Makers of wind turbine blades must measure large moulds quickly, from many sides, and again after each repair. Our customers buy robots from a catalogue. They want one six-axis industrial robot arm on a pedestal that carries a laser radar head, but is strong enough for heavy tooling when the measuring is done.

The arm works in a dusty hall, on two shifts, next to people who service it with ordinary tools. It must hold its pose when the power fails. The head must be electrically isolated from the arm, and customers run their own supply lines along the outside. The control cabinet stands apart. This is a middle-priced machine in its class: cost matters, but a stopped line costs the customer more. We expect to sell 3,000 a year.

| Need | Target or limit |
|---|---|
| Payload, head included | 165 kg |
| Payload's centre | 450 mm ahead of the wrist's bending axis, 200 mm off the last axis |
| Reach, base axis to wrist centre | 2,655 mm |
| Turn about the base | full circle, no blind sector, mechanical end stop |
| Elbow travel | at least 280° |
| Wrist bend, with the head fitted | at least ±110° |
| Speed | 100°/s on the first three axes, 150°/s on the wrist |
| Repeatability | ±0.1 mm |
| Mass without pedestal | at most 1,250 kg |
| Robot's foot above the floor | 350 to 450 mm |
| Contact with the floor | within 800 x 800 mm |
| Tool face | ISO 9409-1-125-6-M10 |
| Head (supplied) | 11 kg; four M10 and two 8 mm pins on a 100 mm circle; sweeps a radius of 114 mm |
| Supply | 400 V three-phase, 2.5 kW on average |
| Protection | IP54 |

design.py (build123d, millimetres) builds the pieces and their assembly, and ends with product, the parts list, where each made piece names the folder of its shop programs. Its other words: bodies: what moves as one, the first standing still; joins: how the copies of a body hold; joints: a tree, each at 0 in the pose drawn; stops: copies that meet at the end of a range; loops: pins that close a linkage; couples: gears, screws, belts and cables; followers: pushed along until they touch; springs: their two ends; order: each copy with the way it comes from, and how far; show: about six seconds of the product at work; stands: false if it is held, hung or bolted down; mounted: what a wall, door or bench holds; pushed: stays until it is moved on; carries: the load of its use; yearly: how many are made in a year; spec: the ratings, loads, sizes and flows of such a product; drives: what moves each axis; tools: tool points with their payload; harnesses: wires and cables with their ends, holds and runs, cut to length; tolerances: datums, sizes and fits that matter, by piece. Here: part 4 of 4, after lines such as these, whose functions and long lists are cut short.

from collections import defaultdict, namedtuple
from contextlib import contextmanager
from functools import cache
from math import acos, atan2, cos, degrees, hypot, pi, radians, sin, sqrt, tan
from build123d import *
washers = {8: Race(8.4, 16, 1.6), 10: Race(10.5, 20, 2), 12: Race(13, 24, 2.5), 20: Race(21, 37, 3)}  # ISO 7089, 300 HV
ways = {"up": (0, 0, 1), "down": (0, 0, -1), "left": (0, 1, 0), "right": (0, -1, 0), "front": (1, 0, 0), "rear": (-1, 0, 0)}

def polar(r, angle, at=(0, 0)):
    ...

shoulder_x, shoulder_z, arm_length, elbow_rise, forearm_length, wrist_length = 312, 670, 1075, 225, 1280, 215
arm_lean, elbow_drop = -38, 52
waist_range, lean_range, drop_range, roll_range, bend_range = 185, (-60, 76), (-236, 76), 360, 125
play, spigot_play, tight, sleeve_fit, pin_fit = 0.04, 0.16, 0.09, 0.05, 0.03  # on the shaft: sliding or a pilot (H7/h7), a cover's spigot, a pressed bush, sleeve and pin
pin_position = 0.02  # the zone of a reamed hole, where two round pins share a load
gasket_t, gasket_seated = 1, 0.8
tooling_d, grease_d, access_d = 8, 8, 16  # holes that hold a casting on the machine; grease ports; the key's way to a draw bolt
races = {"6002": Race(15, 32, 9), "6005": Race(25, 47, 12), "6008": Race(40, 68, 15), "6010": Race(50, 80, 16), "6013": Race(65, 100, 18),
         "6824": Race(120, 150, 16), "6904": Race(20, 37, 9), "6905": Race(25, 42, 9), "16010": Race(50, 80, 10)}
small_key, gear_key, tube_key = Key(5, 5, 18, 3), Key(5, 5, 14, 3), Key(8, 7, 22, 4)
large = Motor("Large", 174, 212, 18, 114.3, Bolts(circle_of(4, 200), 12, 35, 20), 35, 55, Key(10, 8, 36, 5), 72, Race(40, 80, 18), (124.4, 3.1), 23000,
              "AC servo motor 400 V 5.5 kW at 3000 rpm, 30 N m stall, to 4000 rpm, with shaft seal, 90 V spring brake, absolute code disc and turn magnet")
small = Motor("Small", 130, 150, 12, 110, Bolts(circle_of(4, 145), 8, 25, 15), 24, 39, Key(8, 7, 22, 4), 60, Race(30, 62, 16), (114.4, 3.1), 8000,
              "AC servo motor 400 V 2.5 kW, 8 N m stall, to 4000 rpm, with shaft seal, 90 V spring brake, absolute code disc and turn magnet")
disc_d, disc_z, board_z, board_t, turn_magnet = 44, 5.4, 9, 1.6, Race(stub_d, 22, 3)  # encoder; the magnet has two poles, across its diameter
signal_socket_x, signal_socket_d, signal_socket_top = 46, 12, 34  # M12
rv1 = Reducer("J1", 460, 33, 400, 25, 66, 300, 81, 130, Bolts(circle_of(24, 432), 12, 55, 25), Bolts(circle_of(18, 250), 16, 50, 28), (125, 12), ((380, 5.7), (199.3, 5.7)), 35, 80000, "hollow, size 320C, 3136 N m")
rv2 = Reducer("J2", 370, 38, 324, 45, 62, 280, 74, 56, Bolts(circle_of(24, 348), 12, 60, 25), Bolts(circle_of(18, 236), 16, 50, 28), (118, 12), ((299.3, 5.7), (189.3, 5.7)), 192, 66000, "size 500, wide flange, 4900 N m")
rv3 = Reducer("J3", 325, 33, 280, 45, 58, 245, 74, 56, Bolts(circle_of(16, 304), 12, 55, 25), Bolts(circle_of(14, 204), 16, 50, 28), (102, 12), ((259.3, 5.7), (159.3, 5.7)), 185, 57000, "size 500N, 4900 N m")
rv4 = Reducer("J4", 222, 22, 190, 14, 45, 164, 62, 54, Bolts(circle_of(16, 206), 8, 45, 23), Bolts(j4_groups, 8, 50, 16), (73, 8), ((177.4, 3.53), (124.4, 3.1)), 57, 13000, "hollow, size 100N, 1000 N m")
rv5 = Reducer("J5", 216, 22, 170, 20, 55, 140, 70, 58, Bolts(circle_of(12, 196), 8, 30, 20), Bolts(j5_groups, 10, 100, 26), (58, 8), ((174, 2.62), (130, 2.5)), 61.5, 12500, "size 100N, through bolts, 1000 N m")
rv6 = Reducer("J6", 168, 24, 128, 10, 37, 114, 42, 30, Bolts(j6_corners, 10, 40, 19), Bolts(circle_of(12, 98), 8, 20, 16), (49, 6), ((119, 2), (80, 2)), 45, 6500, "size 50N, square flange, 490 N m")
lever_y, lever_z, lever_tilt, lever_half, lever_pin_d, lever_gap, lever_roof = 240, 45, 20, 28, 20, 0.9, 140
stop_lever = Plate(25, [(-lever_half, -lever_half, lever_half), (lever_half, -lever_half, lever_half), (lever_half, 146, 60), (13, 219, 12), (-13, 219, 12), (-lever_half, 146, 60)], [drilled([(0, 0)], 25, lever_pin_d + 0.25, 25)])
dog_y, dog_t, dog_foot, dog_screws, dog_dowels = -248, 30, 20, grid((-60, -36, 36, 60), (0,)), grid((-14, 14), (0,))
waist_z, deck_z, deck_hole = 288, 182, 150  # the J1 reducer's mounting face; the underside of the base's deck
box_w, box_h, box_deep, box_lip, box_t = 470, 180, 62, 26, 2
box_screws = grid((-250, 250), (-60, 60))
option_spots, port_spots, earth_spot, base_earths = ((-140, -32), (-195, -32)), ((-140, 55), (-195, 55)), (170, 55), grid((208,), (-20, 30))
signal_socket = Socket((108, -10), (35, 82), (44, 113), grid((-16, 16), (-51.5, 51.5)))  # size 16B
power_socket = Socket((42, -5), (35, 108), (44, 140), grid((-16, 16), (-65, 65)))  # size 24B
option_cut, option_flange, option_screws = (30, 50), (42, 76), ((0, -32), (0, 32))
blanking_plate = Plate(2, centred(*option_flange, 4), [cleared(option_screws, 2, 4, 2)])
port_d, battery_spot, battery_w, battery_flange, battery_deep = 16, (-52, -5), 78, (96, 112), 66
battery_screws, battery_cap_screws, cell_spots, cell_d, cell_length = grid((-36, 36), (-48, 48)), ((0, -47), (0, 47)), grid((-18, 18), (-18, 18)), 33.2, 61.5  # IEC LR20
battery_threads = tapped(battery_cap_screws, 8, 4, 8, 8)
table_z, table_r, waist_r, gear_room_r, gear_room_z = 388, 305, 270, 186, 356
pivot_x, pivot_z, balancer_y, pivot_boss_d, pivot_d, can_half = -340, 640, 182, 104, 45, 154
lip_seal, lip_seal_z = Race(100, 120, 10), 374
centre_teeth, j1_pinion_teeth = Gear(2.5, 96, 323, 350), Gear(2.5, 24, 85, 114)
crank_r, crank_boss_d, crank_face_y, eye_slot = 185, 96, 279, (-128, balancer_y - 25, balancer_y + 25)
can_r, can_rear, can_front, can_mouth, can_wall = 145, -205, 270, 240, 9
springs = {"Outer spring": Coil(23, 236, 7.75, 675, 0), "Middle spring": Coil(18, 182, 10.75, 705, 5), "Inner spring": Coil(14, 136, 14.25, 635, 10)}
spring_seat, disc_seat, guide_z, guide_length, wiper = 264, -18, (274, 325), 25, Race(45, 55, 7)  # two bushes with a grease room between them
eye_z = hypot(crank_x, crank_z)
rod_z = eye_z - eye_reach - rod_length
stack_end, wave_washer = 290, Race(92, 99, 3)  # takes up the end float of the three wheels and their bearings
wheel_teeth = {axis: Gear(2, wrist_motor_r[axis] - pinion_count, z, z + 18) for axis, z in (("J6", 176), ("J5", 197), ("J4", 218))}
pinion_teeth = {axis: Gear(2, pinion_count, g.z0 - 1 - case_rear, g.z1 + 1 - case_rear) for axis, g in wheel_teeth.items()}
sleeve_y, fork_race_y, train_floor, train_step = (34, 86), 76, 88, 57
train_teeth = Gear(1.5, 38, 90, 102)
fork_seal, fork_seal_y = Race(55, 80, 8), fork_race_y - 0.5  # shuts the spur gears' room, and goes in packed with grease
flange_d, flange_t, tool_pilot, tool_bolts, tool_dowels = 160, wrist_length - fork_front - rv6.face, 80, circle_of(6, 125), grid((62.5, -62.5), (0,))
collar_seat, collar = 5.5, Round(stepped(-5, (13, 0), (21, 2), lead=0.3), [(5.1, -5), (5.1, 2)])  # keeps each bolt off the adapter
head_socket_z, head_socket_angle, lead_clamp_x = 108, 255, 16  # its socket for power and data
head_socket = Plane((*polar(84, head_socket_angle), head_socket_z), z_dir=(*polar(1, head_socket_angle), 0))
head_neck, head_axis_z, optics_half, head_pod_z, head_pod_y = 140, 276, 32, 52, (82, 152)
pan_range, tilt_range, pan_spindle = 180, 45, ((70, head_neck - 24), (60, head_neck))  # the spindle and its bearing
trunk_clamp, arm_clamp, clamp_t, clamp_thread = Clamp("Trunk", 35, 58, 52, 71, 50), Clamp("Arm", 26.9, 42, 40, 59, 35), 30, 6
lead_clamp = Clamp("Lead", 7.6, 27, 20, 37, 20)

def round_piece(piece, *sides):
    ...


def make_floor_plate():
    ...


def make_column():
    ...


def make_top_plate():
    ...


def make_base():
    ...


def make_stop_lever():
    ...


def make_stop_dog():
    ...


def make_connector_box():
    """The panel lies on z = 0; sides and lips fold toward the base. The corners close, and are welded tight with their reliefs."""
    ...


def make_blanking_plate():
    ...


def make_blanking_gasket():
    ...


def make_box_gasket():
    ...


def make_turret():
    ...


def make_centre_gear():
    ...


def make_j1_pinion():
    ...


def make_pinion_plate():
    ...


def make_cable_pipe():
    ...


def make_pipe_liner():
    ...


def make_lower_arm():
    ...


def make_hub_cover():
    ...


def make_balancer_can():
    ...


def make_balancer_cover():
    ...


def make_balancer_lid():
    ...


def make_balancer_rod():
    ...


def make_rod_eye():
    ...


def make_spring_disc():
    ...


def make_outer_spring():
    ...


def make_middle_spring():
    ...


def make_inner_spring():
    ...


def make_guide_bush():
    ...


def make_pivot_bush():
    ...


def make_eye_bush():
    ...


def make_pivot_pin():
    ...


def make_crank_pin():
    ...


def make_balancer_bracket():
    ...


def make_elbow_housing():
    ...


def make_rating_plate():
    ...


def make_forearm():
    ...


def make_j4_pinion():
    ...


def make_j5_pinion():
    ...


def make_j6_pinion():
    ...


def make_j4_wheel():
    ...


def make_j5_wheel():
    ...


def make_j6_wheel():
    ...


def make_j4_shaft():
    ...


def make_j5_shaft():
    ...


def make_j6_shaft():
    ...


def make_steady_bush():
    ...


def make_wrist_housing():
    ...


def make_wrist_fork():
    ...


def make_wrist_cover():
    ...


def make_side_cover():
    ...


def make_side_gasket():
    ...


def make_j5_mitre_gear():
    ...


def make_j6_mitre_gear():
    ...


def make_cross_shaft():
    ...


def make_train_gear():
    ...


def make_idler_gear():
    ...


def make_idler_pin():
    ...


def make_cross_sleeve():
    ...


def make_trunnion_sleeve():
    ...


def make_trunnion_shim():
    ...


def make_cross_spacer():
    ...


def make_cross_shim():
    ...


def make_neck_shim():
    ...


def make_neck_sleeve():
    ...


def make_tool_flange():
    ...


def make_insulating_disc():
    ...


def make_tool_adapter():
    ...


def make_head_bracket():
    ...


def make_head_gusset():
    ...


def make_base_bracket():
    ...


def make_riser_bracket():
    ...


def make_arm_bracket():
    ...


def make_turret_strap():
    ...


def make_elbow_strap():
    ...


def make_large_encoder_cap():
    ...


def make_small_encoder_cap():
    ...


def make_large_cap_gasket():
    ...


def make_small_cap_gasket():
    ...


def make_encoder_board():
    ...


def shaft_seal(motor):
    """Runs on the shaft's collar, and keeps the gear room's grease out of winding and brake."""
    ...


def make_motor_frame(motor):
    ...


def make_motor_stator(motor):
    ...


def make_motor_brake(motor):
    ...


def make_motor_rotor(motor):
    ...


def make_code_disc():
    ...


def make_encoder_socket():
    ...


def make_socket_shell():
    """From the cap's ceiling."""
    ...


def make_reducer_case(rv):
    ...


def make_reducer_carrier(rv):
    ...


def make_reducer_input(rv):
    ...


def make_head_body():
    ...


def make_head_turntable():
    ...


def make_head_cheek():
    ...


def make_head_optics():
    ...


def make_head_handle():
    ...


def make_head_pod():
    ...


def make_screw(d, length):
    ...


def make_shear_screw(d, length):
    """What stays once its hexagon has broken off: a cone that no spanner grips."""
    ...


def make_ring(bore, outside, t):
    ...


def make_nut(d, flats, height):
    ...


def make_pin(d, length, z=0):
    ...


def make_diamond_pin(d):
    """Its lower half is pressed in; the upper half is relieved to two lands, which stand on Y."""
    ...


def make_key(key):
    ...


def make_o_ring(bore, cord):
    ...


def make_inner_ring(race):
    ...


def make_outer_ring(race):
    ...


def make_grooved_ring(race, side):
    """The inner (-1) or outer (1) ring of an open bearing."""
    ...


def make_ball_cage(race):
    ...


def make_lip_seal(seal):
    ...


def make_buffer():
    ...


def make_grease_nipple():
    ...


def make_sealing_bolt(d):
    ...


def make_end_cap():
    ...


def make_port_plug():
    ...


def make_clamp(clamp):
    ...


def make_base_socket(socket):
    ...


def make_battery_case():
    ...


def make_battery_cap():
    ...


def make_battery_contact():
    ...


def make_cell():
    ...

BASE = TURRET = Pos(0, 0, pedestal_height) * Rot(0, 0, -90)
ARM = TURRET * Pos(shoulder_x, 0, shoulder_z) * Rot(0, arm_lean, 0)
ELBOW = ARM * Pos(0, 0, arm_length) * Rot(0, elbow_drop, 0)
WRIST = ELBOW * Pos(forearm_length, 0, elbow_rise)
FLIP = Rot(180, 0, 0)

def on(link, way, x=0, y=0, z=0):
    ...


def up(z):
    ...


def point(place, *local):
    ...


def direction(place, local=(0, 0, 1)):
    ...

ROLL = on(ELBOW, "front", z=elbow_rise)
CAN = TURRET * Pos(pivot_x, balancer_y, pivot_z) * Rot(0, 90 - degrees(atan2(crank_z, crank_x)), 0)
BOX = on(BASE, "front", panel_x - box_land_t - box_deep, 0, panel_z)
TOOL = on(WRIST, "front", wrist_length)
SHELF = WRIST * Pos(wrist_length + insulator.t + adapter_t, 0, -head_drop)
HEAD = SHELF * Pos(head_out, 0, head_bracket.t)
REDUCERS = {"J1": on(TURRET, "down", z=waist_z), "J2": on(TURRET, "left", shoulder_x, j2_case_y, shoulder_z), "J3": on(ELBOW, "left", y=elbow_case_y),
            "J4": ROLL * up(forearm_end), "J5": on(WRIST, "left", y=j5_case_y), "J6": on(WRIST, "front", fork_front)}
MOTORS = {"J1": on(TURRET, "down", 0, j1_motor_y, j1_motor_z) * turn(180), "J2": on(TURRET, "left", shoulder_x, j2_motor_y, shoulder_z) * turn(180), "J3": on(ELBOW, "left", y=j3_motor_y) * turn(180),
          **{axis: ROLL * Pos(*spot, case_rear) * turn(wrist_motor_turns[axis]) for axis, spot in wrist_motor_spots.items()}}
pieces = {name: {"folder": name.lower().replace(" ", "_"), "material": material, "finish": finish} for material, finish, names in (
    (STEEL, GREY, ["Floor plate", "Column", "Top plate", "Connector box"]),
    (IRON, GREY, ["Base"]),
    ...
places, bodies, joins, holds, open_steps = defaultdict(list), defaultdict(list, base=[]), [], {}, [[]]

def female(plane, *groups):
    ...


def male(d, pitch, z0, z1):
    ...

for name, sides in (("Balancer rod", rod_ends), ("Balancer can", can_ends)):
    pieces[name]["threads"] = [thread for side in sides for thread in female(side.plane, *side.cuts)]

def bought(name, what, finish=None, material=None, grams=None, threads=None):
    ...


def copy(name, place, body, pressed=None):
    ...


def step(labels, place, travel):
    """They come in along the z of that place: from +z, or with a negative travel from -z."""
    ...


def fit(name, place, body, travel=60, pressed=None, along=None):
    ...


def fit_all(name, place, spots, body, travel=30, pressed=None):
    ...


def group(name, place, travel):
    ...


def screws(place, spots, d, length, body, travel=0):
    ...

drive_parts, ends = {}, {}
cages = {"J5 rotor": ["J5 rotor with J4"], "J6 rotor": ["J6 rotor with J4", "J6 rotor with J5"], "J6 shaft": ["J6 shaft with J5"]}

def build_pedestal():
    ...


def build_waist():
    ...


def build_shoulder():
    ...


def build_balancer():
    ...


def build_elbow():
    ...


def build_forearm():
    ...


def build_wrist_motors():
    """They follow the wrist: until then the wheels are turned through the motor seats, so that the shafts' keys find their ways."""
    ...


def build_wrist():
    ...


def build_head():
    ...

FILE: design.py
def build_connector_box():
    def outside(spot):
        return BOX * Pos(*spot) * FLIP

    def through_bolts(spot, seat, spots, length):
        screws(outside(spot) * up(seat), spots, 4, length, "base")
        fit_all(bought("Nut M4", "ISO4032 M4"), BOX * Pos(*spot, box_t), spots, "base")

    with group("connector box", BOX, -120):
        fit("Connector box", BOX, "base")
        for name, socket, what, grams in (("Base socket", signal_socket, "size 16B, 40 poles 10 A 250 V", 260), ("Power socket", power_socket, "size 24B, modules of 12 poles 40 A and 12 poles 16 A 500 V, 12 poles 10 A 250 V", 420)):
            fit(bought(name, f"heavy-duty bulkhead socket with flange gasket, {what}", "light grey paint", "aluminium", grams), outside(socket.spot), "base")
            through_bolts(socket.spot, 4, socket.screws, 10)
        for spot in option_spots:
            fit("Blanking gasket", outside(spot), "base")
            fit("Blanking plate", outside(spot) * up(gasket_seated), "base")
            through_bolts(spot, gasket_seated + blanking_plate.t, option_screws, 10)
        for spot in port_spots:
            fit(bought("Port plug", "brass blanking plug M16x1.5 with sealing ring", "brass", "brass", threads=male(port_d, 1.5, 0, -10)), outside(spot), "base")
            fit(bought("Port nut", "brass lock nut M16x1.5", "brass", "brass", threads=[{**male(port_d, 1.5, 0, 5)[0], "male": False}]), BOX * Pos(*spot, box_t), "base")
        case, what = outside(battery_spot), "battery case for 4 D cells in series, with contacts, flange gasket, brass inserts and a 0.5 A resettable fuse"
        fit(bought("Battery case", what, "black plastic", "ABS", 140, female(Plane.XY, battery_threads)), case, "base", 80)
        through_bolts(battery_spot, 3.5, battery_screws, 10)
        name = bought("D cell", "alkaline cell LR20 1.5 V", "nickel", "steel", 140)
        step([copy(name, case * Pos(x, y, 8) * (FLIP if x * y > 0 else up(-cell_length)), "base") for x, y in cell_spots], case, 80)
        what = "cap with contact strips for the battery case"
        strip = bought("Battery contact", what, "nickel", "spring steel", 1)
        pieces[strip]["flexible"] = True
        step([copy(bought("Battery cap", what, "black plastic", "ABS", 50), case * up(8), "base"), *(copy(strip, case * Pos(0, y, 8), "base") for _, y in cell_spots[:2])], case, 60)
        screws(case * up(18), battery_cap_screws, 4, 16, "base")
        screws(BOX * up(box_t), [earth_spot], 5, 16, "base")  # on a spot masked bare; the cabinet's earth lead goes between its two nuts
        for z in (0, 4.7):
            fit(bought("Nut M5", "ISO4032 M5"), outside(earth_spot) * up(z), "base")
    screws(BOX * up(box_deep - box_t) * FLIP, box_screws, 6, 12, "base")


for build in (build_pedestal, build_waist, build_shoulder, build_balancer, build_elbow, build_forearm, build_wrist, build_wrist_motors, build_head, build_connector_box):
    build()


def copies(name, shape):
    return [place * shape for place in places[name]]


if __name__ == "__main__":
    assembly = Compound(children=[
        *copies("Floor plate", make_floor_plate()),  # Floor plate
        *copies("Column", make_column()),  # Column
        *copies("Top plate", make_top_plate()),  # Top plate
        *copies("Connector box", make_connector_box()),  # Connector box
        *copies("Base", make_base()),  # Base
        *copies("Turret", make_turret()),  # Turret
        *copies("Lower arm", make_lower_arm()),  # Lower arm
        *copies("Elbow housing", make_elbow_housing()),  # Elbow housing
        *copies("Wrist fork", make_wrist_fork()),  # Wrist fork
        *copies("Balancer can", make_balancer_can()),  # Balancer can
        *copies("Balancer cover", make_balancer_cover()),  # Balancer cover
        *copies("Balancer bracket", make_balancer_bracket()),  # Balancer bracket
        *copies("Forearm", make_forearm()),  # Forearm
        *copies("Wrist housing", make_wrist_housing()),  # Wrist housing
        *copies("Wrist cover", make_wrist_cover()),  # Wrist cover
        *copies("Hub cover", make_hub_cover()),  # Hub cover
        *copies("Balancer lid", make_balancer_lid()),  # Balancer lid
        *copies("Riser bracket", make_riser_bracket()),  # Riser bracket
        *copies("Arm bracket", make_arm_bracket()),  # Arm bracket
        *copies("Turret strap", make_turret_strap()),  # Turret strap
        *copies("Elbow strap", make_elbow_strap()),  # Elbow strap
        *copies("Blanking plate", make_blanking_plate()),  # Blanking plate
        *copies("Base bracket", make_base_bracket()),  # Base bracket
        *copies("Side cover", make_side_cover()),  # Side cover
        *copies("Rating plate", make_rating_plate()),  # Rating plate
        *copies("Head bracket", make_head_bracket()),  # Head bracket
        *copies("Head gusset", make_head_gusset()),  # Head gusset
        *copies("Stop dog", make_stop_dog()),  # Stop dog
        *copies("Stop lever", make_stop_lever()),  # Stop lever
        *copies("Centre gear", make_centre_gear()),  # Centre gear
        *copies("J1 pinion", make_j1_pinion()),  # J1 pinion
        *copies("J4 pinion", make_j4_pinion()),  # J4 pinion
        *copies("J5 pinion", make_j5_pinion()),  # J5 pinion
        *copies("J6 pinion", make_j6_pinion()),  # J6 pinion
        *copies("J4 wheel", make_j4_wheel()),  # J4 wheel
        *copies("J5 wheel", make_j5_wheel()),  # J5 wheel
        *copies("J6 wheel", make_j6_wheel()),  # J6 wheel
        *copies("J5 mitre gear", make_j5_mitre_gear()),  # J5 mitre gear
        *copies("J6 mitre gear", make_j6_mitre_gear()),  # J6 mitre gear
        *copies("Cross shaft", make_cross_shaft()),  # Cross shaft
        *copies("Train gear", make_train_gear()),  # Train gear
        *copies("Idler gear", make_idler_gear()),  # Idler gear
        *copies("J4 shaft", make_j4_shaft()),  # J4 shaft
        *copies("J5 shaft", make_j5_shaft()),  # J5 shaft
        *copies("J6 shaft", make_j6_shaft()),  # J6 shaft
        *copies("Idler pin", make_idler_pin()),  # Idler pin
        *copies("Pinion plate", make_pinion_plate()),  # Pinion plate
        *copies("Pivot pin", make_pivot_pin()),  # Pivot pin
        *copies("Crank pin", make_crank_pin()),  # Crank pin
        *copies("Rod eye", make_rod_eye()),  # Rod eye
        *copies("Cable pipe", make_cable_pipe()),  # Cable pipe
        *copies("Spring disc", make_spring_disc()),  # Spring disc
        *copies("Tool flange", make_tool_flange()),  # Tool flange
        *copies("Tool adapter", make_tool_adapter()),  # Tool adapter
        *copies("Trunnion sleeve", make_trunnion_sleeve()),  # Trunnion sleeve
        *copies("Cross sleeve", make_cross_sleeve()),  # Cross sleeve

        *copies("Neck sleeve", make_neck_sleeve()),  # Neck sleeve
        *copies("Cross spacer", make_cross_spacer()),  # Cross spacer
        *copies("Cross shim", make_cross_shim()),  # Cross shim
        *copies("Neck shim", make_neck_shim()),  # Neck shim
        *copies("Trunnion shim", make_trunnion_shim()),  # Trunnion shim
        *copies("Balancer rod", make_balancer_rod()),  # Balancer rod
        *copies("Outer spring", make_outer_spring()),  # Outer spring
        *copies("Middle spring", make_middle_spring()),  # Middle spring
        *copies("Inner spring", make_inner_spring()),  # Inner spring
        *copies("Guide bush", make_guide_bush()),  # Guide bush
        *copies("Pivot bush", make_pivot_bush()),  # Pivot bush
        *copies("Eye bush", make_eye_bush()),  # Eye bush
        *copies("Steady bush", make_steady_bush()),  # Steady bush
        *copies("Pipe liner", make_pipe_liner()),  # Pipe liner
        *copies("Box gasket", make_box_gasket()),  # Box gasket
        *copies("Insulating disc", make_insulating_disc()),  # Insulating disc
        *copies("Side gasket", make_side_gasket()),  # Side gasket
        *copies("Large cap gasket", make_large_cap_gasket()),  # Large cap gasket
        *copies("Small cap gasket", make_small_cap_gasket()),  # Small cap gasket
        *copies("Blanking gasket", make_blanking_gasket()),  # Blanking gasket
        *copies("Large encoder cap", make_large_encoder_cap()),  # Large encoder cap
        *copies("Small encoder cap", make_small_encoder_cap()),  # Small encoder cap
        *copies("Encoder board", make_encoder_board()),  # Encoder board
        *copies("Arm clamp", make_clamp(arm_clamp)),  # Arm clamp
        *copies("Base socket", make_base_socket(signal_socket)),  # Base socket
        *copies("Battery cap", make_battery_cap()),  # Battery cap
        *copies("Battery case", make_battery_case()),  # Battery case
        *copies("Battery contact", make_battery_contact()),  # Battery contact
        *copies("Bearing 6002 inner", make_inner_ring(races["6002"])),  # Bearing 6002 inner
        *copies("Bearing 6002 outer", make_outer_ring(races["6002"])),  # Bearing 6002 outer
        *copies("Bearing 6005 inner", make_inner_ring(races["6005"])),  # Bearing 6005 inner
        *copies("Bearing 6005 outer", make_outer_ring(races["6005"])),  # Bearing 6005 outer
        *copies("Bearing 6008 inner", make_inner_ring(races["6008"])),  # Bearing 6008 inner
        *copies("Bearing 6008 outer", make_outer_ring(races["6008"])),  # Bearing 6008 outer
        *copies("Bearing 6010 inner", make_inner_ring(races["6010"])),  # Bearing 6010 inner
        *copies("Bearing 6010 outer", make_outer_ring(races["6010"])),  # Bearing 6010 outer
        *copies("Bearing 6013 inner", make_inner_ring(races["6013"])),  # Bearing 6013 inner
        *copies("Bearing 6013 outer", make_outer_ring(races["6013"])),  # Bearing 6013 outer
        *copies("Bearing 6824 inner", make_inner_ring(races["6824"])),  # Bearing 6824 inner
        *copies("Bearing 6824 outer", make_outer_ring(races["6824"])),  # Bearing 6824 outer
        *copies("Bearing 6904 inner", make_inner_ring(races["6904"])),  # Bearing 6904 inner
        *copies("Bearing 6904 outer", make_outer_ring(races["6904"])),  # Bearing 6904 outer
        *copies("Bearing 6905 inner", make_inner_ring(races["6905"])),  # Bearing 6905 inner
        *copies("Bearing 6905 outer", make_outer_ring(races["6905"])),  # Bearing 6905 outer
        *copies("Bearing 16010 inner", make_inner_ring(races["16010"])),  # Bearing 16010 inner
        *copies("Bearing 16010 outer", make_outer_ring(races["16010"])),  # Bearing 16010 outer
        *copies("D cell", make_cell()),  # D cell
        *copies("Diamond pin 6x16", make_diamond_pin(6)),  # Diamond pin 6x16
        *copies("Diamond pin 8x16", make_diamond_pin(8)),  # Diamond pin 8x16
        *copies("Diamond pin 10x20", make_diamond_pin(10)),  # Diamond pin 10x20
        *copies("Diamond pin 12x24", make_diamond_pin(12)),  # Diamond pin 12x24
        *copies("Diamond pin 16x50", make_diamond_pin(16)),  # Diamond pin 16x50
        *copies("Dowel 8x16", make_pin(8, 16)),  # Dowel 8x16
        *copies("Dowel 12x24", make_pin(12, 24)),  # Dowel 12x24
        *copies("Dowel 16x50", make_pin(16, 50)),  # Dowel 16x50
        *copies("Dowel 20x80", make_pin(20, 80)),  # Dowel 20x80
        *copies("Encoder socket", make_encoder_socket()),  # Encoder socket
        *copies("End cap", make_end_cap()),  # End cap
        *copies("Grease nipple", make_grease_nipple()),  # Grease nipple
        *copies("Head body", make_head_body()),  # Head body
        *copies("Head cheek", make_head_cheek()),  # Head cheek
        *copies("Head handle", make_head_handle()),  # Head handle
        *copies("Head optics", make_head_optics()),  # Head optics
        *copies("Head pod", make_head_pod()),  # Head pod
        *copies("Head screw", make_screw(5, 12)),  # Head screw
        *copies("Head turntable", make_head_turntable()),  # Head turntable
        *copies("Insulating collar", round_piece(collar)),  # Insulating collar
        *copies("Insulating pin", make_pin(10 + pin_fit, 20)),  # Insulating pin
        *copies("J1 reducer carrier", make_reducer_carrier(rv1)),  # J1 reducer carrier
        *copies("J1 reducer case", make_reducer_case(rv1)),  # J1 reducer case
        *copies("J1 reducer input", make_reducer_input(rv1)),  # J1 reducer input
        *copies("J2 reducer carrier", make_reducer_carrier(rv2)),  # J2 reducer carrier
        *copies("J2 reducer case", make_reducer_case(rv2)),  # J2 reducer case
        *copies("J2 reducer input", make_reducer_input(rv2)),  # J2 reducer input
        *copies("J3 reducer carrier", make_reducer_carrier(rv3)),  # J3 reducer carrier
        *copies("J3 reducer case", make_reducer_case(rv3)),  # J3 reducer case
        *copies("J3 reducer input", make_reducer_input(rv3)),  # J3 reducer input
        *copies("J4 reducer carrier", make_reducer_carrier(rv4)),  # J4 reducer carrier
        *copies("J4 reducer case", make_reducer_case(rv4)),  # J4 reducer case
        *copies("J4 reducer input", make_reducer_input(rv4)),  # J4 reducer input
        *copies("J5 reducer carrier", make_reducer_carrier(rv5)),  # J5 reducer carrier
        *copies("J5 reducer case", make_reducer_case(rv5)),  # J5 reducer case
        *copies("J5 reducer input", make_reducer_input(rv5)),  # J5 reducer input
        *copies("J6 reducer carrier", make_reducer_carrier(rv6)),  # J6 reducer carrier
        *copies("J6 reducer case", make_reducer_case(rv6)),  # J6 reducer case
        *copies("J6 reducer input", make_reducer_input(rv6)),  # J6 reducer input
        *copies("Key 5x5x14", make_key(gear_key)),  # Key 5x5x14
        *copies("Key 5x5x18", make_key(small_key)),  # Key 5x5x18
        *copies("Key 8x7x22", make_key(tube_key)),  # Key 8x7x22
        *copies("Large motor bearing balls", make_ball_cage(large.race)),  # Large motor bearing balls
        *copies("Large motor bearing inner", make_grooved_ring(large.race, -1)),  # Large motor bearing inner
        *copies("Large motor bearing outer", make_grooved_ring(large.race, 1)),  # Large motor bearing outer
        *copies("Large motor brake", make_motor_brake(large)),  # Large motor brake
        *copies("Large motor code disc", make_code_disc()),  # Large motor code disc
        *copies("Large motor frame", make_motor_frame(large)),  # Large motor frame
        *copies("Large motor rotor", make_motor_rotor(large)),  # Large motor rotor
        *copies("Large motor shaft seal", make_lip_seal(shaft_seal(large))),  # Large motor shaft seal
        *copies("Large motor stator", make_motor_stator(large)),  # Large motor stator
        *copies("Large motor turn magnet", make_ring(*turn_magnet)),  # Large motor turn magnet
        *copies("Lead clamp", make_clamp(lead_clamp)),  # Lead clamp
        *copies("Fork lip seal", make_lip_seal(fork_seal)),  # Fork lip seal
        *copies("Lip seal", make_lip_seal(lip_seal)),  # Lip seal
        *copies("Nut M4", make_nut(4, 7, 3.2)),  # Nut M4
        *copies("Nut M5", make_nut(5, 8, 4.7)),  # Nut M5
        *copies("Nut M10", make_nut(10, 16, 8.4)),  # Nut M10
        *copies("O-ring 13x1.5", make_o_ring(13, 1.5)),  # O-ring 13x1.5
        *copies("O-ring 80x2", make_o_ring(80, 2)),  # O-ring 80x2
        *copies("O-ring 103x2", make_o_ring(103, 2)),  # O-ring 103x2
        *copies("O-ring 114.4x3.1", make_o_ring(114.4, 3.1)),  # O-ring 114.4x3.1
        *copies("O-ring 119x2", make_o_ring(119, 2)),  # O-ring 119x2
        *copies("O-ring 124.4x3.1", make_o_ring(124.4, 3.1)),  # O-ring 124.4x3.1
        *copies("O-ring 130x2.5", make_o_ring(130, 2.5)),  # O-ring 130x2.5
        *copies("O-ring 150x3", make_o_ring(150, 3)),  # O-ring 150x3
        *copies("O-ring 159.3x5.7", make_o_ring(159.3, 5.7)),  # O-ring 159.3x5.7
        *copies("O-ring 174x2.62", make_o_ring(174, 2.62)),  # O-ring 174x2.62
        *copies("O-ring 177.4x3.53", make_o_ring(177.4, 3.53)),  # O-ring 177.4x3.53
        *copies("O-ring 189.3x5.7", make_o_ring(189.3, 5.7)),  # O-ring 189.3x5.7
        *copies("O-ring 199.3x5.7", make_o_ring(199.3, 5.7)),  # O-ring 199.3x5.7
        *copies("O-ring 259.3x5.7", make_o_ring(259.3, 5.7)),  # O-ring 259.3x5.7
        *copies("O-ring 299.3x5.7", make_o_ring(299.3, 5.7)),  # O-ring 299.3x5.7
        *copies("O-ring 380x5.7", make_o_ring(380, 5.7)),  # O-ring 380x5.7
        *copies("Open bearing 6905 balls", make_ball_cage(races["6905"])),  # Open bearing 6905 balls
        *copies("Open bearing 6905 inner", make_grooved_ring(races["6905"], -1)),  # Open bearing 6905 inner
        *copies("Open bearing 6905 outer", make_grooved_ring(races["6905"], 1)),  # Open bearing 6905 outer
        *copies("Port nut", make_nut(port_d, 22, 5)),  # Port nut
        *copies("Port plug", make_port_plug()),  # Port plug
        *copies("Power socket", make_base_socket(power_socket)),  # Power socket
        *copies("Rod wiper", make_lip_seal(wiper)),  # Rod wiper
        *copies("Screw M3x8", make_screw(3, 8)),  # Screw M3x8
        *copies("Screw M4x10", make_screw(4, 10)),  # Screw M4x10
        *copies("Screw M4x12", make_screw(4, 12)),  # Screw M4x12
        *copies("Screw M4x16", make_screw(4, 16)),  # Screw M4x16
        *copies("Screw M4x30", make_screw(4, 30)),  # Screw M4x30
        *copies("Screw M5x12", make_screw(5, 12)),  # Screw M5x12
        *copies("Screw M5x16", make_screw(5, 16)),  # Screw M5x16
        *copies("Screw M6x12", make_screw(6, 12)),  # Screw M6x12
        *copies("Screw M6x16", make_screw(6, 16)),  # Screw M6x16
        *copies("Screw M6x20", make_screw(6, 20)),  # Screw M6x20
        *copies("Screw M6x35", make_screw(6, 35)),  # Screw M6x35
        *copies("Screw M6x50", make_screw(6, 50)),  # Screw M6x50
        *copies("Screw M8x20", make_screw(8, 20)),  # Screw M8x20
        *copies("Screw M8x25", make_screw(8, 25)),  # Screw M8x25
        *copies("Screw M8x30", make_screw(8, 30)),  # Screw M8x30
        *copies("Screw M8x45", make_screw(8, 45)),  # Screw M8x45
        *copies("Screw M8x50", make_screw(8, 50)),  # Screw M8x50
        *copies("Screw M10x25", make_screw(10, 25)),  # Screw M10x25
        *copies("Screw M10x40", make_screw(10, 40)),  # Screw M10x40
        *copies("Screw M10x100", make_screw(10, 100)),  # Screw M10x100
        *copies("Screw M12x25", make_screw(12, 25)),  # Screw M12x25
        *copies("Screw M12x35", make_screw(12, 35)),  # Screw M12x35
        *copies("Screw M12x55", make_screw(12, 55)),  # Screw M12x55
        *copies("Screw M12x60", make_screw(12, 60)),  # Screw M12x60
        *copies("Screw M12x70", make_screw(12, 70)),  # Screw M12x70
        *copies("Screw M16x45", make_screw(16, 45)),  # Screw M16x45
        *copies("Screw M16x50", make_screw(16, 50)),  # Screw M16x50
        *copies("Screw M20x50", make_screw(20, 50)),  # Screw M20x50
        *copies("Screw M20x60", make_screw(20, 60)),  # Screw M20x60
        *copies("Sealing bolt M8", make_sealing_bolt(grease_d)),  # Sealing bolt M8
        *copies("Sealing bolt M16", make_sealing_bolt(access_d)),  # Sealing bolt M16
        *copies("Shear screw M6x12", make_shear_screw(6, 12)),  # Shear screw M6x12
        *copies("Shear screw M12x40", make_shear_screw(12, 40)),  # Shear screw M12x40
        *copies("Small motor bearing balls", make_ball_cage(small.race)),  # Small motor bearing balls
        *copies("Small motor bearing inner", make_grooved_ring(small.race, -1)),  # Small motor bearing inner
        *copies("Small motor bearing outer", make_grooved_ring(small.race, 1)),  # Small motor bearing outer
        *copies("Small motor brake", make_motor_brake(small)),  # Small motor brake
        *copies("Small motor code disc", make_code_disc()),  # Small motor code disc
        *copies("Small motor frame", make_motor_frame(small)),  # Small motor frame
        *copies("Small motor rotor", make_motor_rotor(small)),  # Small motor rotor
        *copies("Small motor shaft seal", make_lip_seal(shaft_seal(small))),  # Small motor shaft seal
        *copies("Small motor stator", make_motor_stator(small)),  # Small motor stator
        *copies("Small motor turn magnet", make_ring(*turn_magnet)),  # Small motor turn magnet
        *copies("Socket nut", make_nut(signal_socket_d, 15, 3)),  # Socket nut
        *copies("Socket shell", make_socket_shell()),  # Socket shell
        *copies("Stop buffer", make_buffer()),  # Stop buffer
        *copies("Trunk clamp", make_clamp(trunk_clamp)),  # Trunk clamp
        *copies("Washer 6x18", make_ring(6.4, 18, 1.5)),  # Washer 6x18
        *copies("Washer 6x20", make_ring(6.4, 20, 1.5)),  # Washer 6x20
        *copies("Washer 8x15", make_ring(8.4, 15, 1.6)),  # Washer 8x15
        *copies("Washer 10x30", make_ring(10.5, 30, 2.5)),  # Washer 10x30
        *copies("Washer M8", make_ring(*washers[8])),  # Washer M8
        *copies("Washer M10", make_ring(*washers[10])),  # Washer M10
        *copies("Washer M12", make_ring(*washers[12])),  # Washer M12
        *copies("Washer M20", make_ring(*washers[20])),  # Washer M20
        *copies("Wave washer", make_ring(*wave_washer)),  # Wave washer
    ])


# ======== Motion ========
def hinge(name, fixed, moving, place, span=None):
    return {"name": name, "type": "hinge", "on": fixed, "moves": moving, "at": point(place), "axis": direction(place), **({"range": list(span)} if span else {})}


def spinner(body, fixed, place):
    chain = [fixed, *cages.get(body, []), body]
    return [hinge(inner, outer, inner, place) for outer, inner in zip(chain, chain[1:])]


def mesh(follower, driver, ratio, *between):
    return {"follows": follower, "drive": driver, "ratio": ratio, "between": list(between)}


def reduction(follower, rv, sign):
    return {**mesh(follower, rv.axis, sign * rv.ratio, f"{rv.axis} reducer input-1", f"{rv.axis} reducer carrier-1"), "unit": True}


eye_reaches = [hypot(*polar(crank_r, 180 - lean, (shoulder_x - pivot_x, shoulder_z - pivot_z))) for lean in range(lean_range[0], lean_range[1] + 1)]
joints = [
    hinge("J1", "base", "turret", TURRET * up(waist_z), (-waist_range, waist_range)),  # ended by the controller, 1.5 degrees before the stop
    hinge("J1 stop", "base", "stop lever", on(BASE, "left", 0, lever_y + stop_lever.t / 2, lever_z), (0, 2 * lever_tilt)),
    hinge("J2", "turret", "lower arm", REDUCERS["J2"], [a - arm_lean for a in lean_range]),
    # The controller keeps the forearm between 132 degrees below and 180 above the horizontal, so J3 has all of its 312 only with the lower arm 56 forward, and the head
    # turned aside to pass the pedestal; "after" names that pose in place of a limit that moves with J2
    {**hinge("J3", "lower arm", "forearm", REDUCERS["J3"], [a - elbow_drop for a in drop_range]), "after": {"J2": 56 - arm_lean, "J4": -90, "J5": 90}},
    hinge("J4", "forearm", "wrist", REDUCERS["J4"], (-roll_range, roll_range)),
    hinge("J5", "wrist", "fork", on(WRIST, "left"), (-bend_range, bend_range)),  # for the last 10 degrees downward, J6 must turn this head's bracket away from the forearm
    hinge("J6", "fork", "flange", REDUCERS["J6"], (-roll_range, roll_range)),
    hinge("head pan", "flange", "head yoke", HEAD * up(head_neck), (-pan_range, pan_range)),
    hinge("head tilt", "head yoke", "head optics", on(HEAD, "left", z=head_axis_z), (-tilt_range, tilt_range)),
    hinge("balancer swing", "turret", "can", on(CAN, "left")),
    {"name": "balancer stroke", "type": "slide", "on": "can", "moves": "rod", "at": point(CAN, 0, 0, can_front), "axis": direction(CAN), "range": [round(min(eye_reaches) - eye_z - 1), round(max(eye_reaches) - eye_z + 1)]},
    *spinner("centre gear", "turret", TURRET * up(gear_room_z)),
    *(joint for axis, place in MOTORS.items() for joint in spinner(f"{axis} rotor", "turret" if axis < "J3" else "forearm", place)),
    *(joint for axis, gear in wheel_teeth.items() for joint in spinner(f"{axis} shaft", "forearm" if axis == "J4" else "wrist", ROLL * up(gear.z0))),
    *spinner("J5 input", "fork", REDUCERS["J5"]),
    *(joint for k, body in enumerate(("first cross shaft", "idler", "second cross shaft")) for joint in spinner(body, "fork", on(WRIST, "left", k * train_step, train_teeth.z0))),
    *spinner("J6 input", "fork", REDUCERS["J6"])]
couples = [
    reduction("centre gear", rv1, 1), mesh("J1 rotor", "centre gear", centre_teeth.teeth / j1_pinion_teeth.teeth, "J1 pinion-1", "Centre gear-1"),
    reduction("J2 rotor", rv2, 1), reduction("J3 rotor", rv3, -1), reduction("J4 shaft", rv4, 1),
    {**reduction("J5 input", rv5, -1), "ratio": -rv5.ratio - 1},  # this reducer's case turns, and the input is counted from it
    mesh("J5 shaft", "J5", rv5.ratio, "J5 mitre gear-1", "J5 mitre gear-2"),  # the mitres are 1 to 1; the reducer's ratio is taken in with them
    reduction("J6 input", rv6, 1), mesh("second cross shaft", "J6 input", -1, "Cross shaft-2", "J6 mitre gear-2"), mesh("idler", "second cross shaft", -1, "Idler gear-1", "Train gear-2"),
    mesh("first cross shaft", "idler", -1, "Train gear-1", "Idler gear-1"), mesh("J6 shaft", "first cross shaft", 1, "J6 mitre gear-1", "Cross shaft-1"),
    mesh("J6 shaft with J5", "J5", 1, "J6 mitre gear-1", "Cross shaft-1"),
    *(mesh(follower, driver, -wheel_teeth[axis].teeth / pinion_teeth[axis].teeth, f"{axis} pinion-1", f"{axis} wheel-1") for axis, follower, driver in (
        *((axis, f"{axis} rotor", f"{axis} shaft") for axis in wheel_teeth), ("J5", "J5 rotor with J4", "J4"), ("J6", "J6 rotor with J4", "J4"), ("J6", "J6 rotor with J5", "J6 shaft with J5")))]
# Overall ratios 140, 192, 185, 133, 133, 90. Rated: stall torque x ratio less 12 to 15% of losses, or the reducer's rating if that is lower.
# With 165 kg as far out as J5's rating allows, weight asks up to 9600 N m of J2 and 4250 of J3; the balancer leaves J2's drive 4400 at most (4750 reaching over the back).
ratings = {"J1": (3136, 7840, 130), "J2": (4890, 11000, 115), "J3": (4710, 9500, 125), "J4": (940, 1960, 180), "J5": (940, 1960, 180), "J6": (490, 1030, 260)}  # N m rated and peak, degrees a second
drives = [{"joint": axis, "by": drive_parts[axis], "rated": rated, "peak": peak, "speed": speed, "brake": True, **{"J5": {"with": "J4"}, "J6": {"with": "J5"}}.get(axis, {})} for axis, (rated, peak, speed) in ratings.items()]
drives += [{"joint": joint, "by": by, "rated": 2, "peak": 5, "speed": 180} for joint, by in (("head pan", ["Head body-1", "Head turntable-1"]), ("head tilt", ["Head cheek-1", "Head optics-1"]))]  # the head's own direct drives

# ======== Wiring ========
# The controller stands in a cabinet of its own, with the six servo amplifiers, the brake outputs and the stop circuit that cuts both. It reaches the arm by the two base sockets.
#   Motors:   400 V three-phase from one amplifier each; power socket to each motor's M23. J1 bears no weight: 10 A at rated power, on 2.5 mm2.
#             At stall torque J2 and J3 take 17.6 A on 4 mm2; these three have 40 A contacts. J4 to J6 take 5.3 A on 1 mm2 and 16 A contacts. Peaks of a second are 40 A and 15 A
#   Brakes:   90 V DC, 0.4 A each, released by the cabinet's brake outputs; two cores of the same cables
#   Encoders: 5 V, 0.15 A each, and one RS-485 pair to each amplifier; signal socket to each encoder board's M12
#   Backup:   6 V from the four cells in the base, fused at 0.5 A, through two splices to the six encoder cables. Only the turn counters run on it: 0.1 mA in all
#   Earth:    a core to each motor, and so to turret and elbow; 4 mm2 from the power socket to the connector box and to the base, and from the base to the lower arm
#   Head:     24 V, 3 A, and Ethernet from its own controller to its drives, laser and cameras. Its lead is drawn as far as the bracket's back,
#             where the user's dress pack takes it on to the pads of wrist and forearm
def lead_points(link, *spots):
    return [point(link, *spot) for spot in spots]


for name, label, socket, amps in (("signal", "Base socket-1", signal_socket, 10), ("power", "Power socket-1", power_socket, 40)):
    ends[name] = {"on": label, "by": "heavy-duty", "amps": amps, "at": point(BOX, *socket.spot, 8), "out": direction(BOX), "row": direction(BOX, (0, 1, 0)), "keyed": "size", "fitted_in_place": True}
ends["jackets"] = {"by": "strip", "at": point(BASE, -285, 85, 92), "along": direction(BASE, (1, -1, 0))}
for name, z in (("plus", 140), ("minus", 50)):
    ends[name] = {"by": "splice", "at": point(BASE, -310, 150, z), "along": direction(BASE, (0, 1, 0))}
ends["battery"] = {"on": "Battery case-1", "by": "lead", "at": point(BOX, *battery_spot, battery_deep - 8), "out": direction(BOX)}
ends["earth"] = {"on": "Screw M5x16-1", "by": "ring M5", "at": point(BOX, *earth_spot, box_t), "out": direction(BOX, (-1, 0, 0)), "row": direction(BOX)}
for name, link, way in (("J1 power", TURRET, "down"), ("J1 encoder", TURRET, "rear"), ("J2 power", TURRET, "down"), ("J2 encoder", TURRET, "rear"), ("J3 power", ELBOW, "up"), ("J3 encoder", ELBOW, "up"),
                        ("J4 power", ELBOW, "rear"), ("J5 power", ELBOW, "rear"), ("J6 power", ELBOW, "rear")):
    ends[name]["exit"] = direction(link, ways[way])  # angled plugs
runs = [
    {"via": ["power", 210, "base"], "cover": "ties"}, ["signal", 70, "jackets"], {"via": ["jackets", 145, "base"], "cover": "ties"},
    ["battery", 210, point(BASE, -302, 30, 145), "jackets"], ["jackets", 95, "plus"], ["jackets", 90, "minus"],
    ["earth", 190, point(BASE, -330, 75, 158), "power"], ["base earth", 210, point(BASE, -315, 110, 155), "power"], ["base bond", 285, point(BASE, -290, 110, 45), "base"], ["hub", 215, *lead_points(ARM, (25, 215, 195), (55, 195, 160)), "arm bond"],
    {"via": ["base", 1320, *lead_points(BASE, (-70, -60, 50), (90, -125, 25), (290, -20, 20), (170, 120, 45), (30, 50, 130), (0, 0, 230), (0, 0, 360)), "turret"], "cover": "braid"},  # a turn round the axis under the deck, which winds and unwinds, then up the lined J1 pipe
    ["turret", 450, *lead_points(TURRET, (-55, -20, 535), (-125, -45, 480), (-152, -110, 470)), "J1 power"],
    ["turret", 455, *lead_points(TURRET, (-40, -44, 545), (-125, -75, 630), (-150, -125, 700)), "J1 encoder"],
    ["turret", 525, *lead_points(TURRET, (50, -35, 535), (95, -88, 480), (115, -160, 460)), "J2 power"],
    ["turret", 560, *lead_points(TURRET, (50, -44, 560), (110, -130, 580), (120, -260, 630)), "J2 encoder"],
    {"via": ["turret", 620, *lead_points(TURRET, (35, 75, 540), (95, 155, 440), (205, 225, 412)), "riser"], "cover": "grey sleeve"},
    {"via": ["riser", 350, point(ARM, 0, 275, 0), "hub"], "cover": "grey sleeve"},  # bends across J2
    {"via": ["hub", 655, *lead_points(ARM, (10, 224, 400), (5, 222, 640)), "window"], "cover": "grey sleeve"},
    {"via": ["window", 1020, *lead_points(ARM, (-235, 222, 790), (-270, 235, 1050), (-200, 248, 1280), (-90, 228, 1335)), "ring"], "cover": "grey sleeve"},  # rolls round the J3 reducer
    {"via": ["ring", 285, point(ELBOW, -199, 99, -95), "elbow"], "cover": "grey sleeve"},
    *(["elbow", length, f"{axis} {kind}"] for axis, lengths in (("J3", (235, 350)), ("J4", (535, 425)), ("J5", (545, 435)), ("J6", (395, 285))) for kind, length in zip(("power", "encoder"), lengths))]
cables = []
wires = [["BAT", "battery.1", "plus.1", "0.5 mm2 red", 0.0001], ["BAT 0V", "battery.2", "minus.1", "0.5 mm2 black", 0.0001],
         *(["PE", a, b, "4 mm2 flex green-yellow"] for a, b in (("power.37", "earth.1"), ("power.38", "base earth.1"), ("base bond.1", "arm bond.1")))]
for k, axis in enumerate(MOTORS):
    size, amps, thick = {"J1": (2.5, 10, 10.5), "J2": (4, 17.6, 12.5), "J3": (4, 17.6, 12.5)}.get(axis, (1.0, 5.3, 8))
    power = [(f"{axis} U", 4 * k + 1, 1, "brown", amps), (f"{axis} V", 4 * k + 2, 2, "black", amps), (f"{axis} W", 4 * k + 3, 6, "grey", amps), ("PE", 4 * k + 4, 3, "green-yellow", 0),
             (f"{axis} BK+", 2 * k + 25, 4, "white 0.5 mm2", 0.4), (f"{axis} BK-", 2 * k + 26, 5, "blue 0.5 mm2", 0.4)]
    signal = [(net, 6 * k + pin, pin, colour, load) for pin, (net, colour, load) in enumerate(
        ((f"{axis} +5V", "red", 0.15), (f"{axis} GND", "black", 0.15), (f"{axis} SD", "green", 0.03), (f"{axis} XSD", "yellow", 0.03), ("BAT", "pink", 0.00002), ("BAT 0V", "grey", 0.00002)), 1)]
    for kind, d, start, plug, cores in ((f"6x{size} torsion robot cable", thick, "power", "power", power), ("6x0.25 screened torsion robot cable, twisted pairs", 6.1, "jackets", "encoder", signal)):
        cables.append({"kind": kind, "d": d, "from": start, "to": f"{axis} {plug}", "cores": [[net, str(a), str(b), colour, load] for net, a, b, colour, load in cores]})
    wires += [[net, f"jackets.{pin}", {"BAT": "plus.1", "BAT 0V": "minus.1"}.get(net, f"signal.{pin}"), f"0.25 mm2 {colour}", load] for net, pin, _, colour, load in signal]
lead_socket, lead_hold = HEAD * head_socket.location, holds.pop("gusset")
head_lead = {"name": "Head lead", "holds": {"gusset": lead_hold}, "runs": [["head", 83, "gusset", 115, "dress pack"]],
             "ends": {"head": {"on": "Head body-1", "by": "M12 8", "amps": 6, "at": point(lead_socket), "out": direction(lead_socket), "exit": direction(HEAD, polar(1, head_socket_angle - 90))},
                      "dress pack": {"by": "open", "body": "flange", "at": point(SHELF, -40, -92, 190), "out": direction(SHELF, ways["down"])}},
             "cables": [{"kind": "screened hybrid robot cable, power and Ethernet", "d": lead_clamp.bore, "from": "head", "to": "dress pack", "amps": 3}]}
harnesses = [{"name": "Arm harness", "after": "@J4 motor", "ends": ends, "holds": holds, "runs": runs, "cables": cables, "wires": wires}, head_lead]

paired_holes = {"Tool flange": [(x, y, flange_t - 5) for x, y in tool_dowels], "Tool adapter": [(x, y, 5) for x, y in tool_dowels],
                "Turret": [(x, dog_y, waist_z + 5) for x, _ in dog_dowels], "Stop dog": [(x, -5, dog_t / 2) for x, _ in dog_dowels]}

product = {
    "name": "Six-axis industrial robot arm with laser radar head",
    "yearly": 3000,
    "pieces": pieces,
    "bodies": dict(bodies),
    "joins": joins,
    "joints": joints,
    "loops": [{"between": ["rod", "lower arm"], "at": point(ARM, -crank_r, balancer_y, 0), "axis": direction(ARM, (0, 1, 0))}],
    "stops": [{"joint": "J1 stop", "at": at, "between": ["Stop lever-1", "Base-1"]} for at in (0, 2 * lever_tilt)],
    "followers": [{"joint": "J1 stop", "between": ["Stop lever-1", "Stop dog-1"], "pushed": True}],
    "couples": couples,
    "springs": [{"copy": f"{name}-1", "from": ["can", point(CAN, 0, 0, spring_seat + coil.step)], "to": ["rod", point(CAN, 0, 0, rod_z + disc_seat + coil.step)]} for name, coil in springs.items()],
    "drives": drives,
    "tools": [{"on": "Tool flange-1", "at": point(TOOL), "payload_kg": 165}],
    "carries": [{"on": ["Tool flange-1"], "newtons": 1620}],
    "harnesses": harnesses,
    "tolerances": {name: {"features": [{"at": list(at), "size": "H7", "position": pin_position} for at in spots]} for name, spots in paired_holes.items()},
    "order": open_steps[0],
    "show": [
        {"move": {"J1": -70, "J2": 70, "J3": -70, "J4": 30, "J5": 50, "J6": -30, "head pan": -60, "head tilt": 20}, "seconds": 1.4},
        {"move": {"J1": 0, "J2": 85, "J3": -85, "J4": 0, "J5": 70, "J6": 0, "head pan": 60, "head tilt": -25}, "seconds": 1.2},
        {"move": {"J1": 70, "J2": 60, "J3": -80, "J4": -80, "J5": 55, "J6": 80, "head pan": -45, "head tilt": 30}, "seconds": 1.2},
        {"move": {"J1": 30, "J2": 35, "J3": -85, "J4": 40, "J5": -40, "J6": -90, "head pan": 45, "head tilt": 0}, "seconds": 1.2},
        {"move": {"J1": 0, "J2": 0, "J3": 0, "J4": 0, "J5": 0, "J6": 0, "head pan": 0, "head tilt": 0}, "seconds": 1.2}],
    "stands": False,
    "mounted": ["Floor plate-1"],
    # IP54 is that of motors, plugs, connector box and gear rooms; the cable ways in base and lower arm are open and drain
    "spec": {"grams": 1090000 + 240000 + 22000, "volts": 400, "watts": 2500, "ip": 54, "mates": [["Tool flange-1", "PCD 125"]]},  # the arm, the pedestal, and the head on its bracket
}
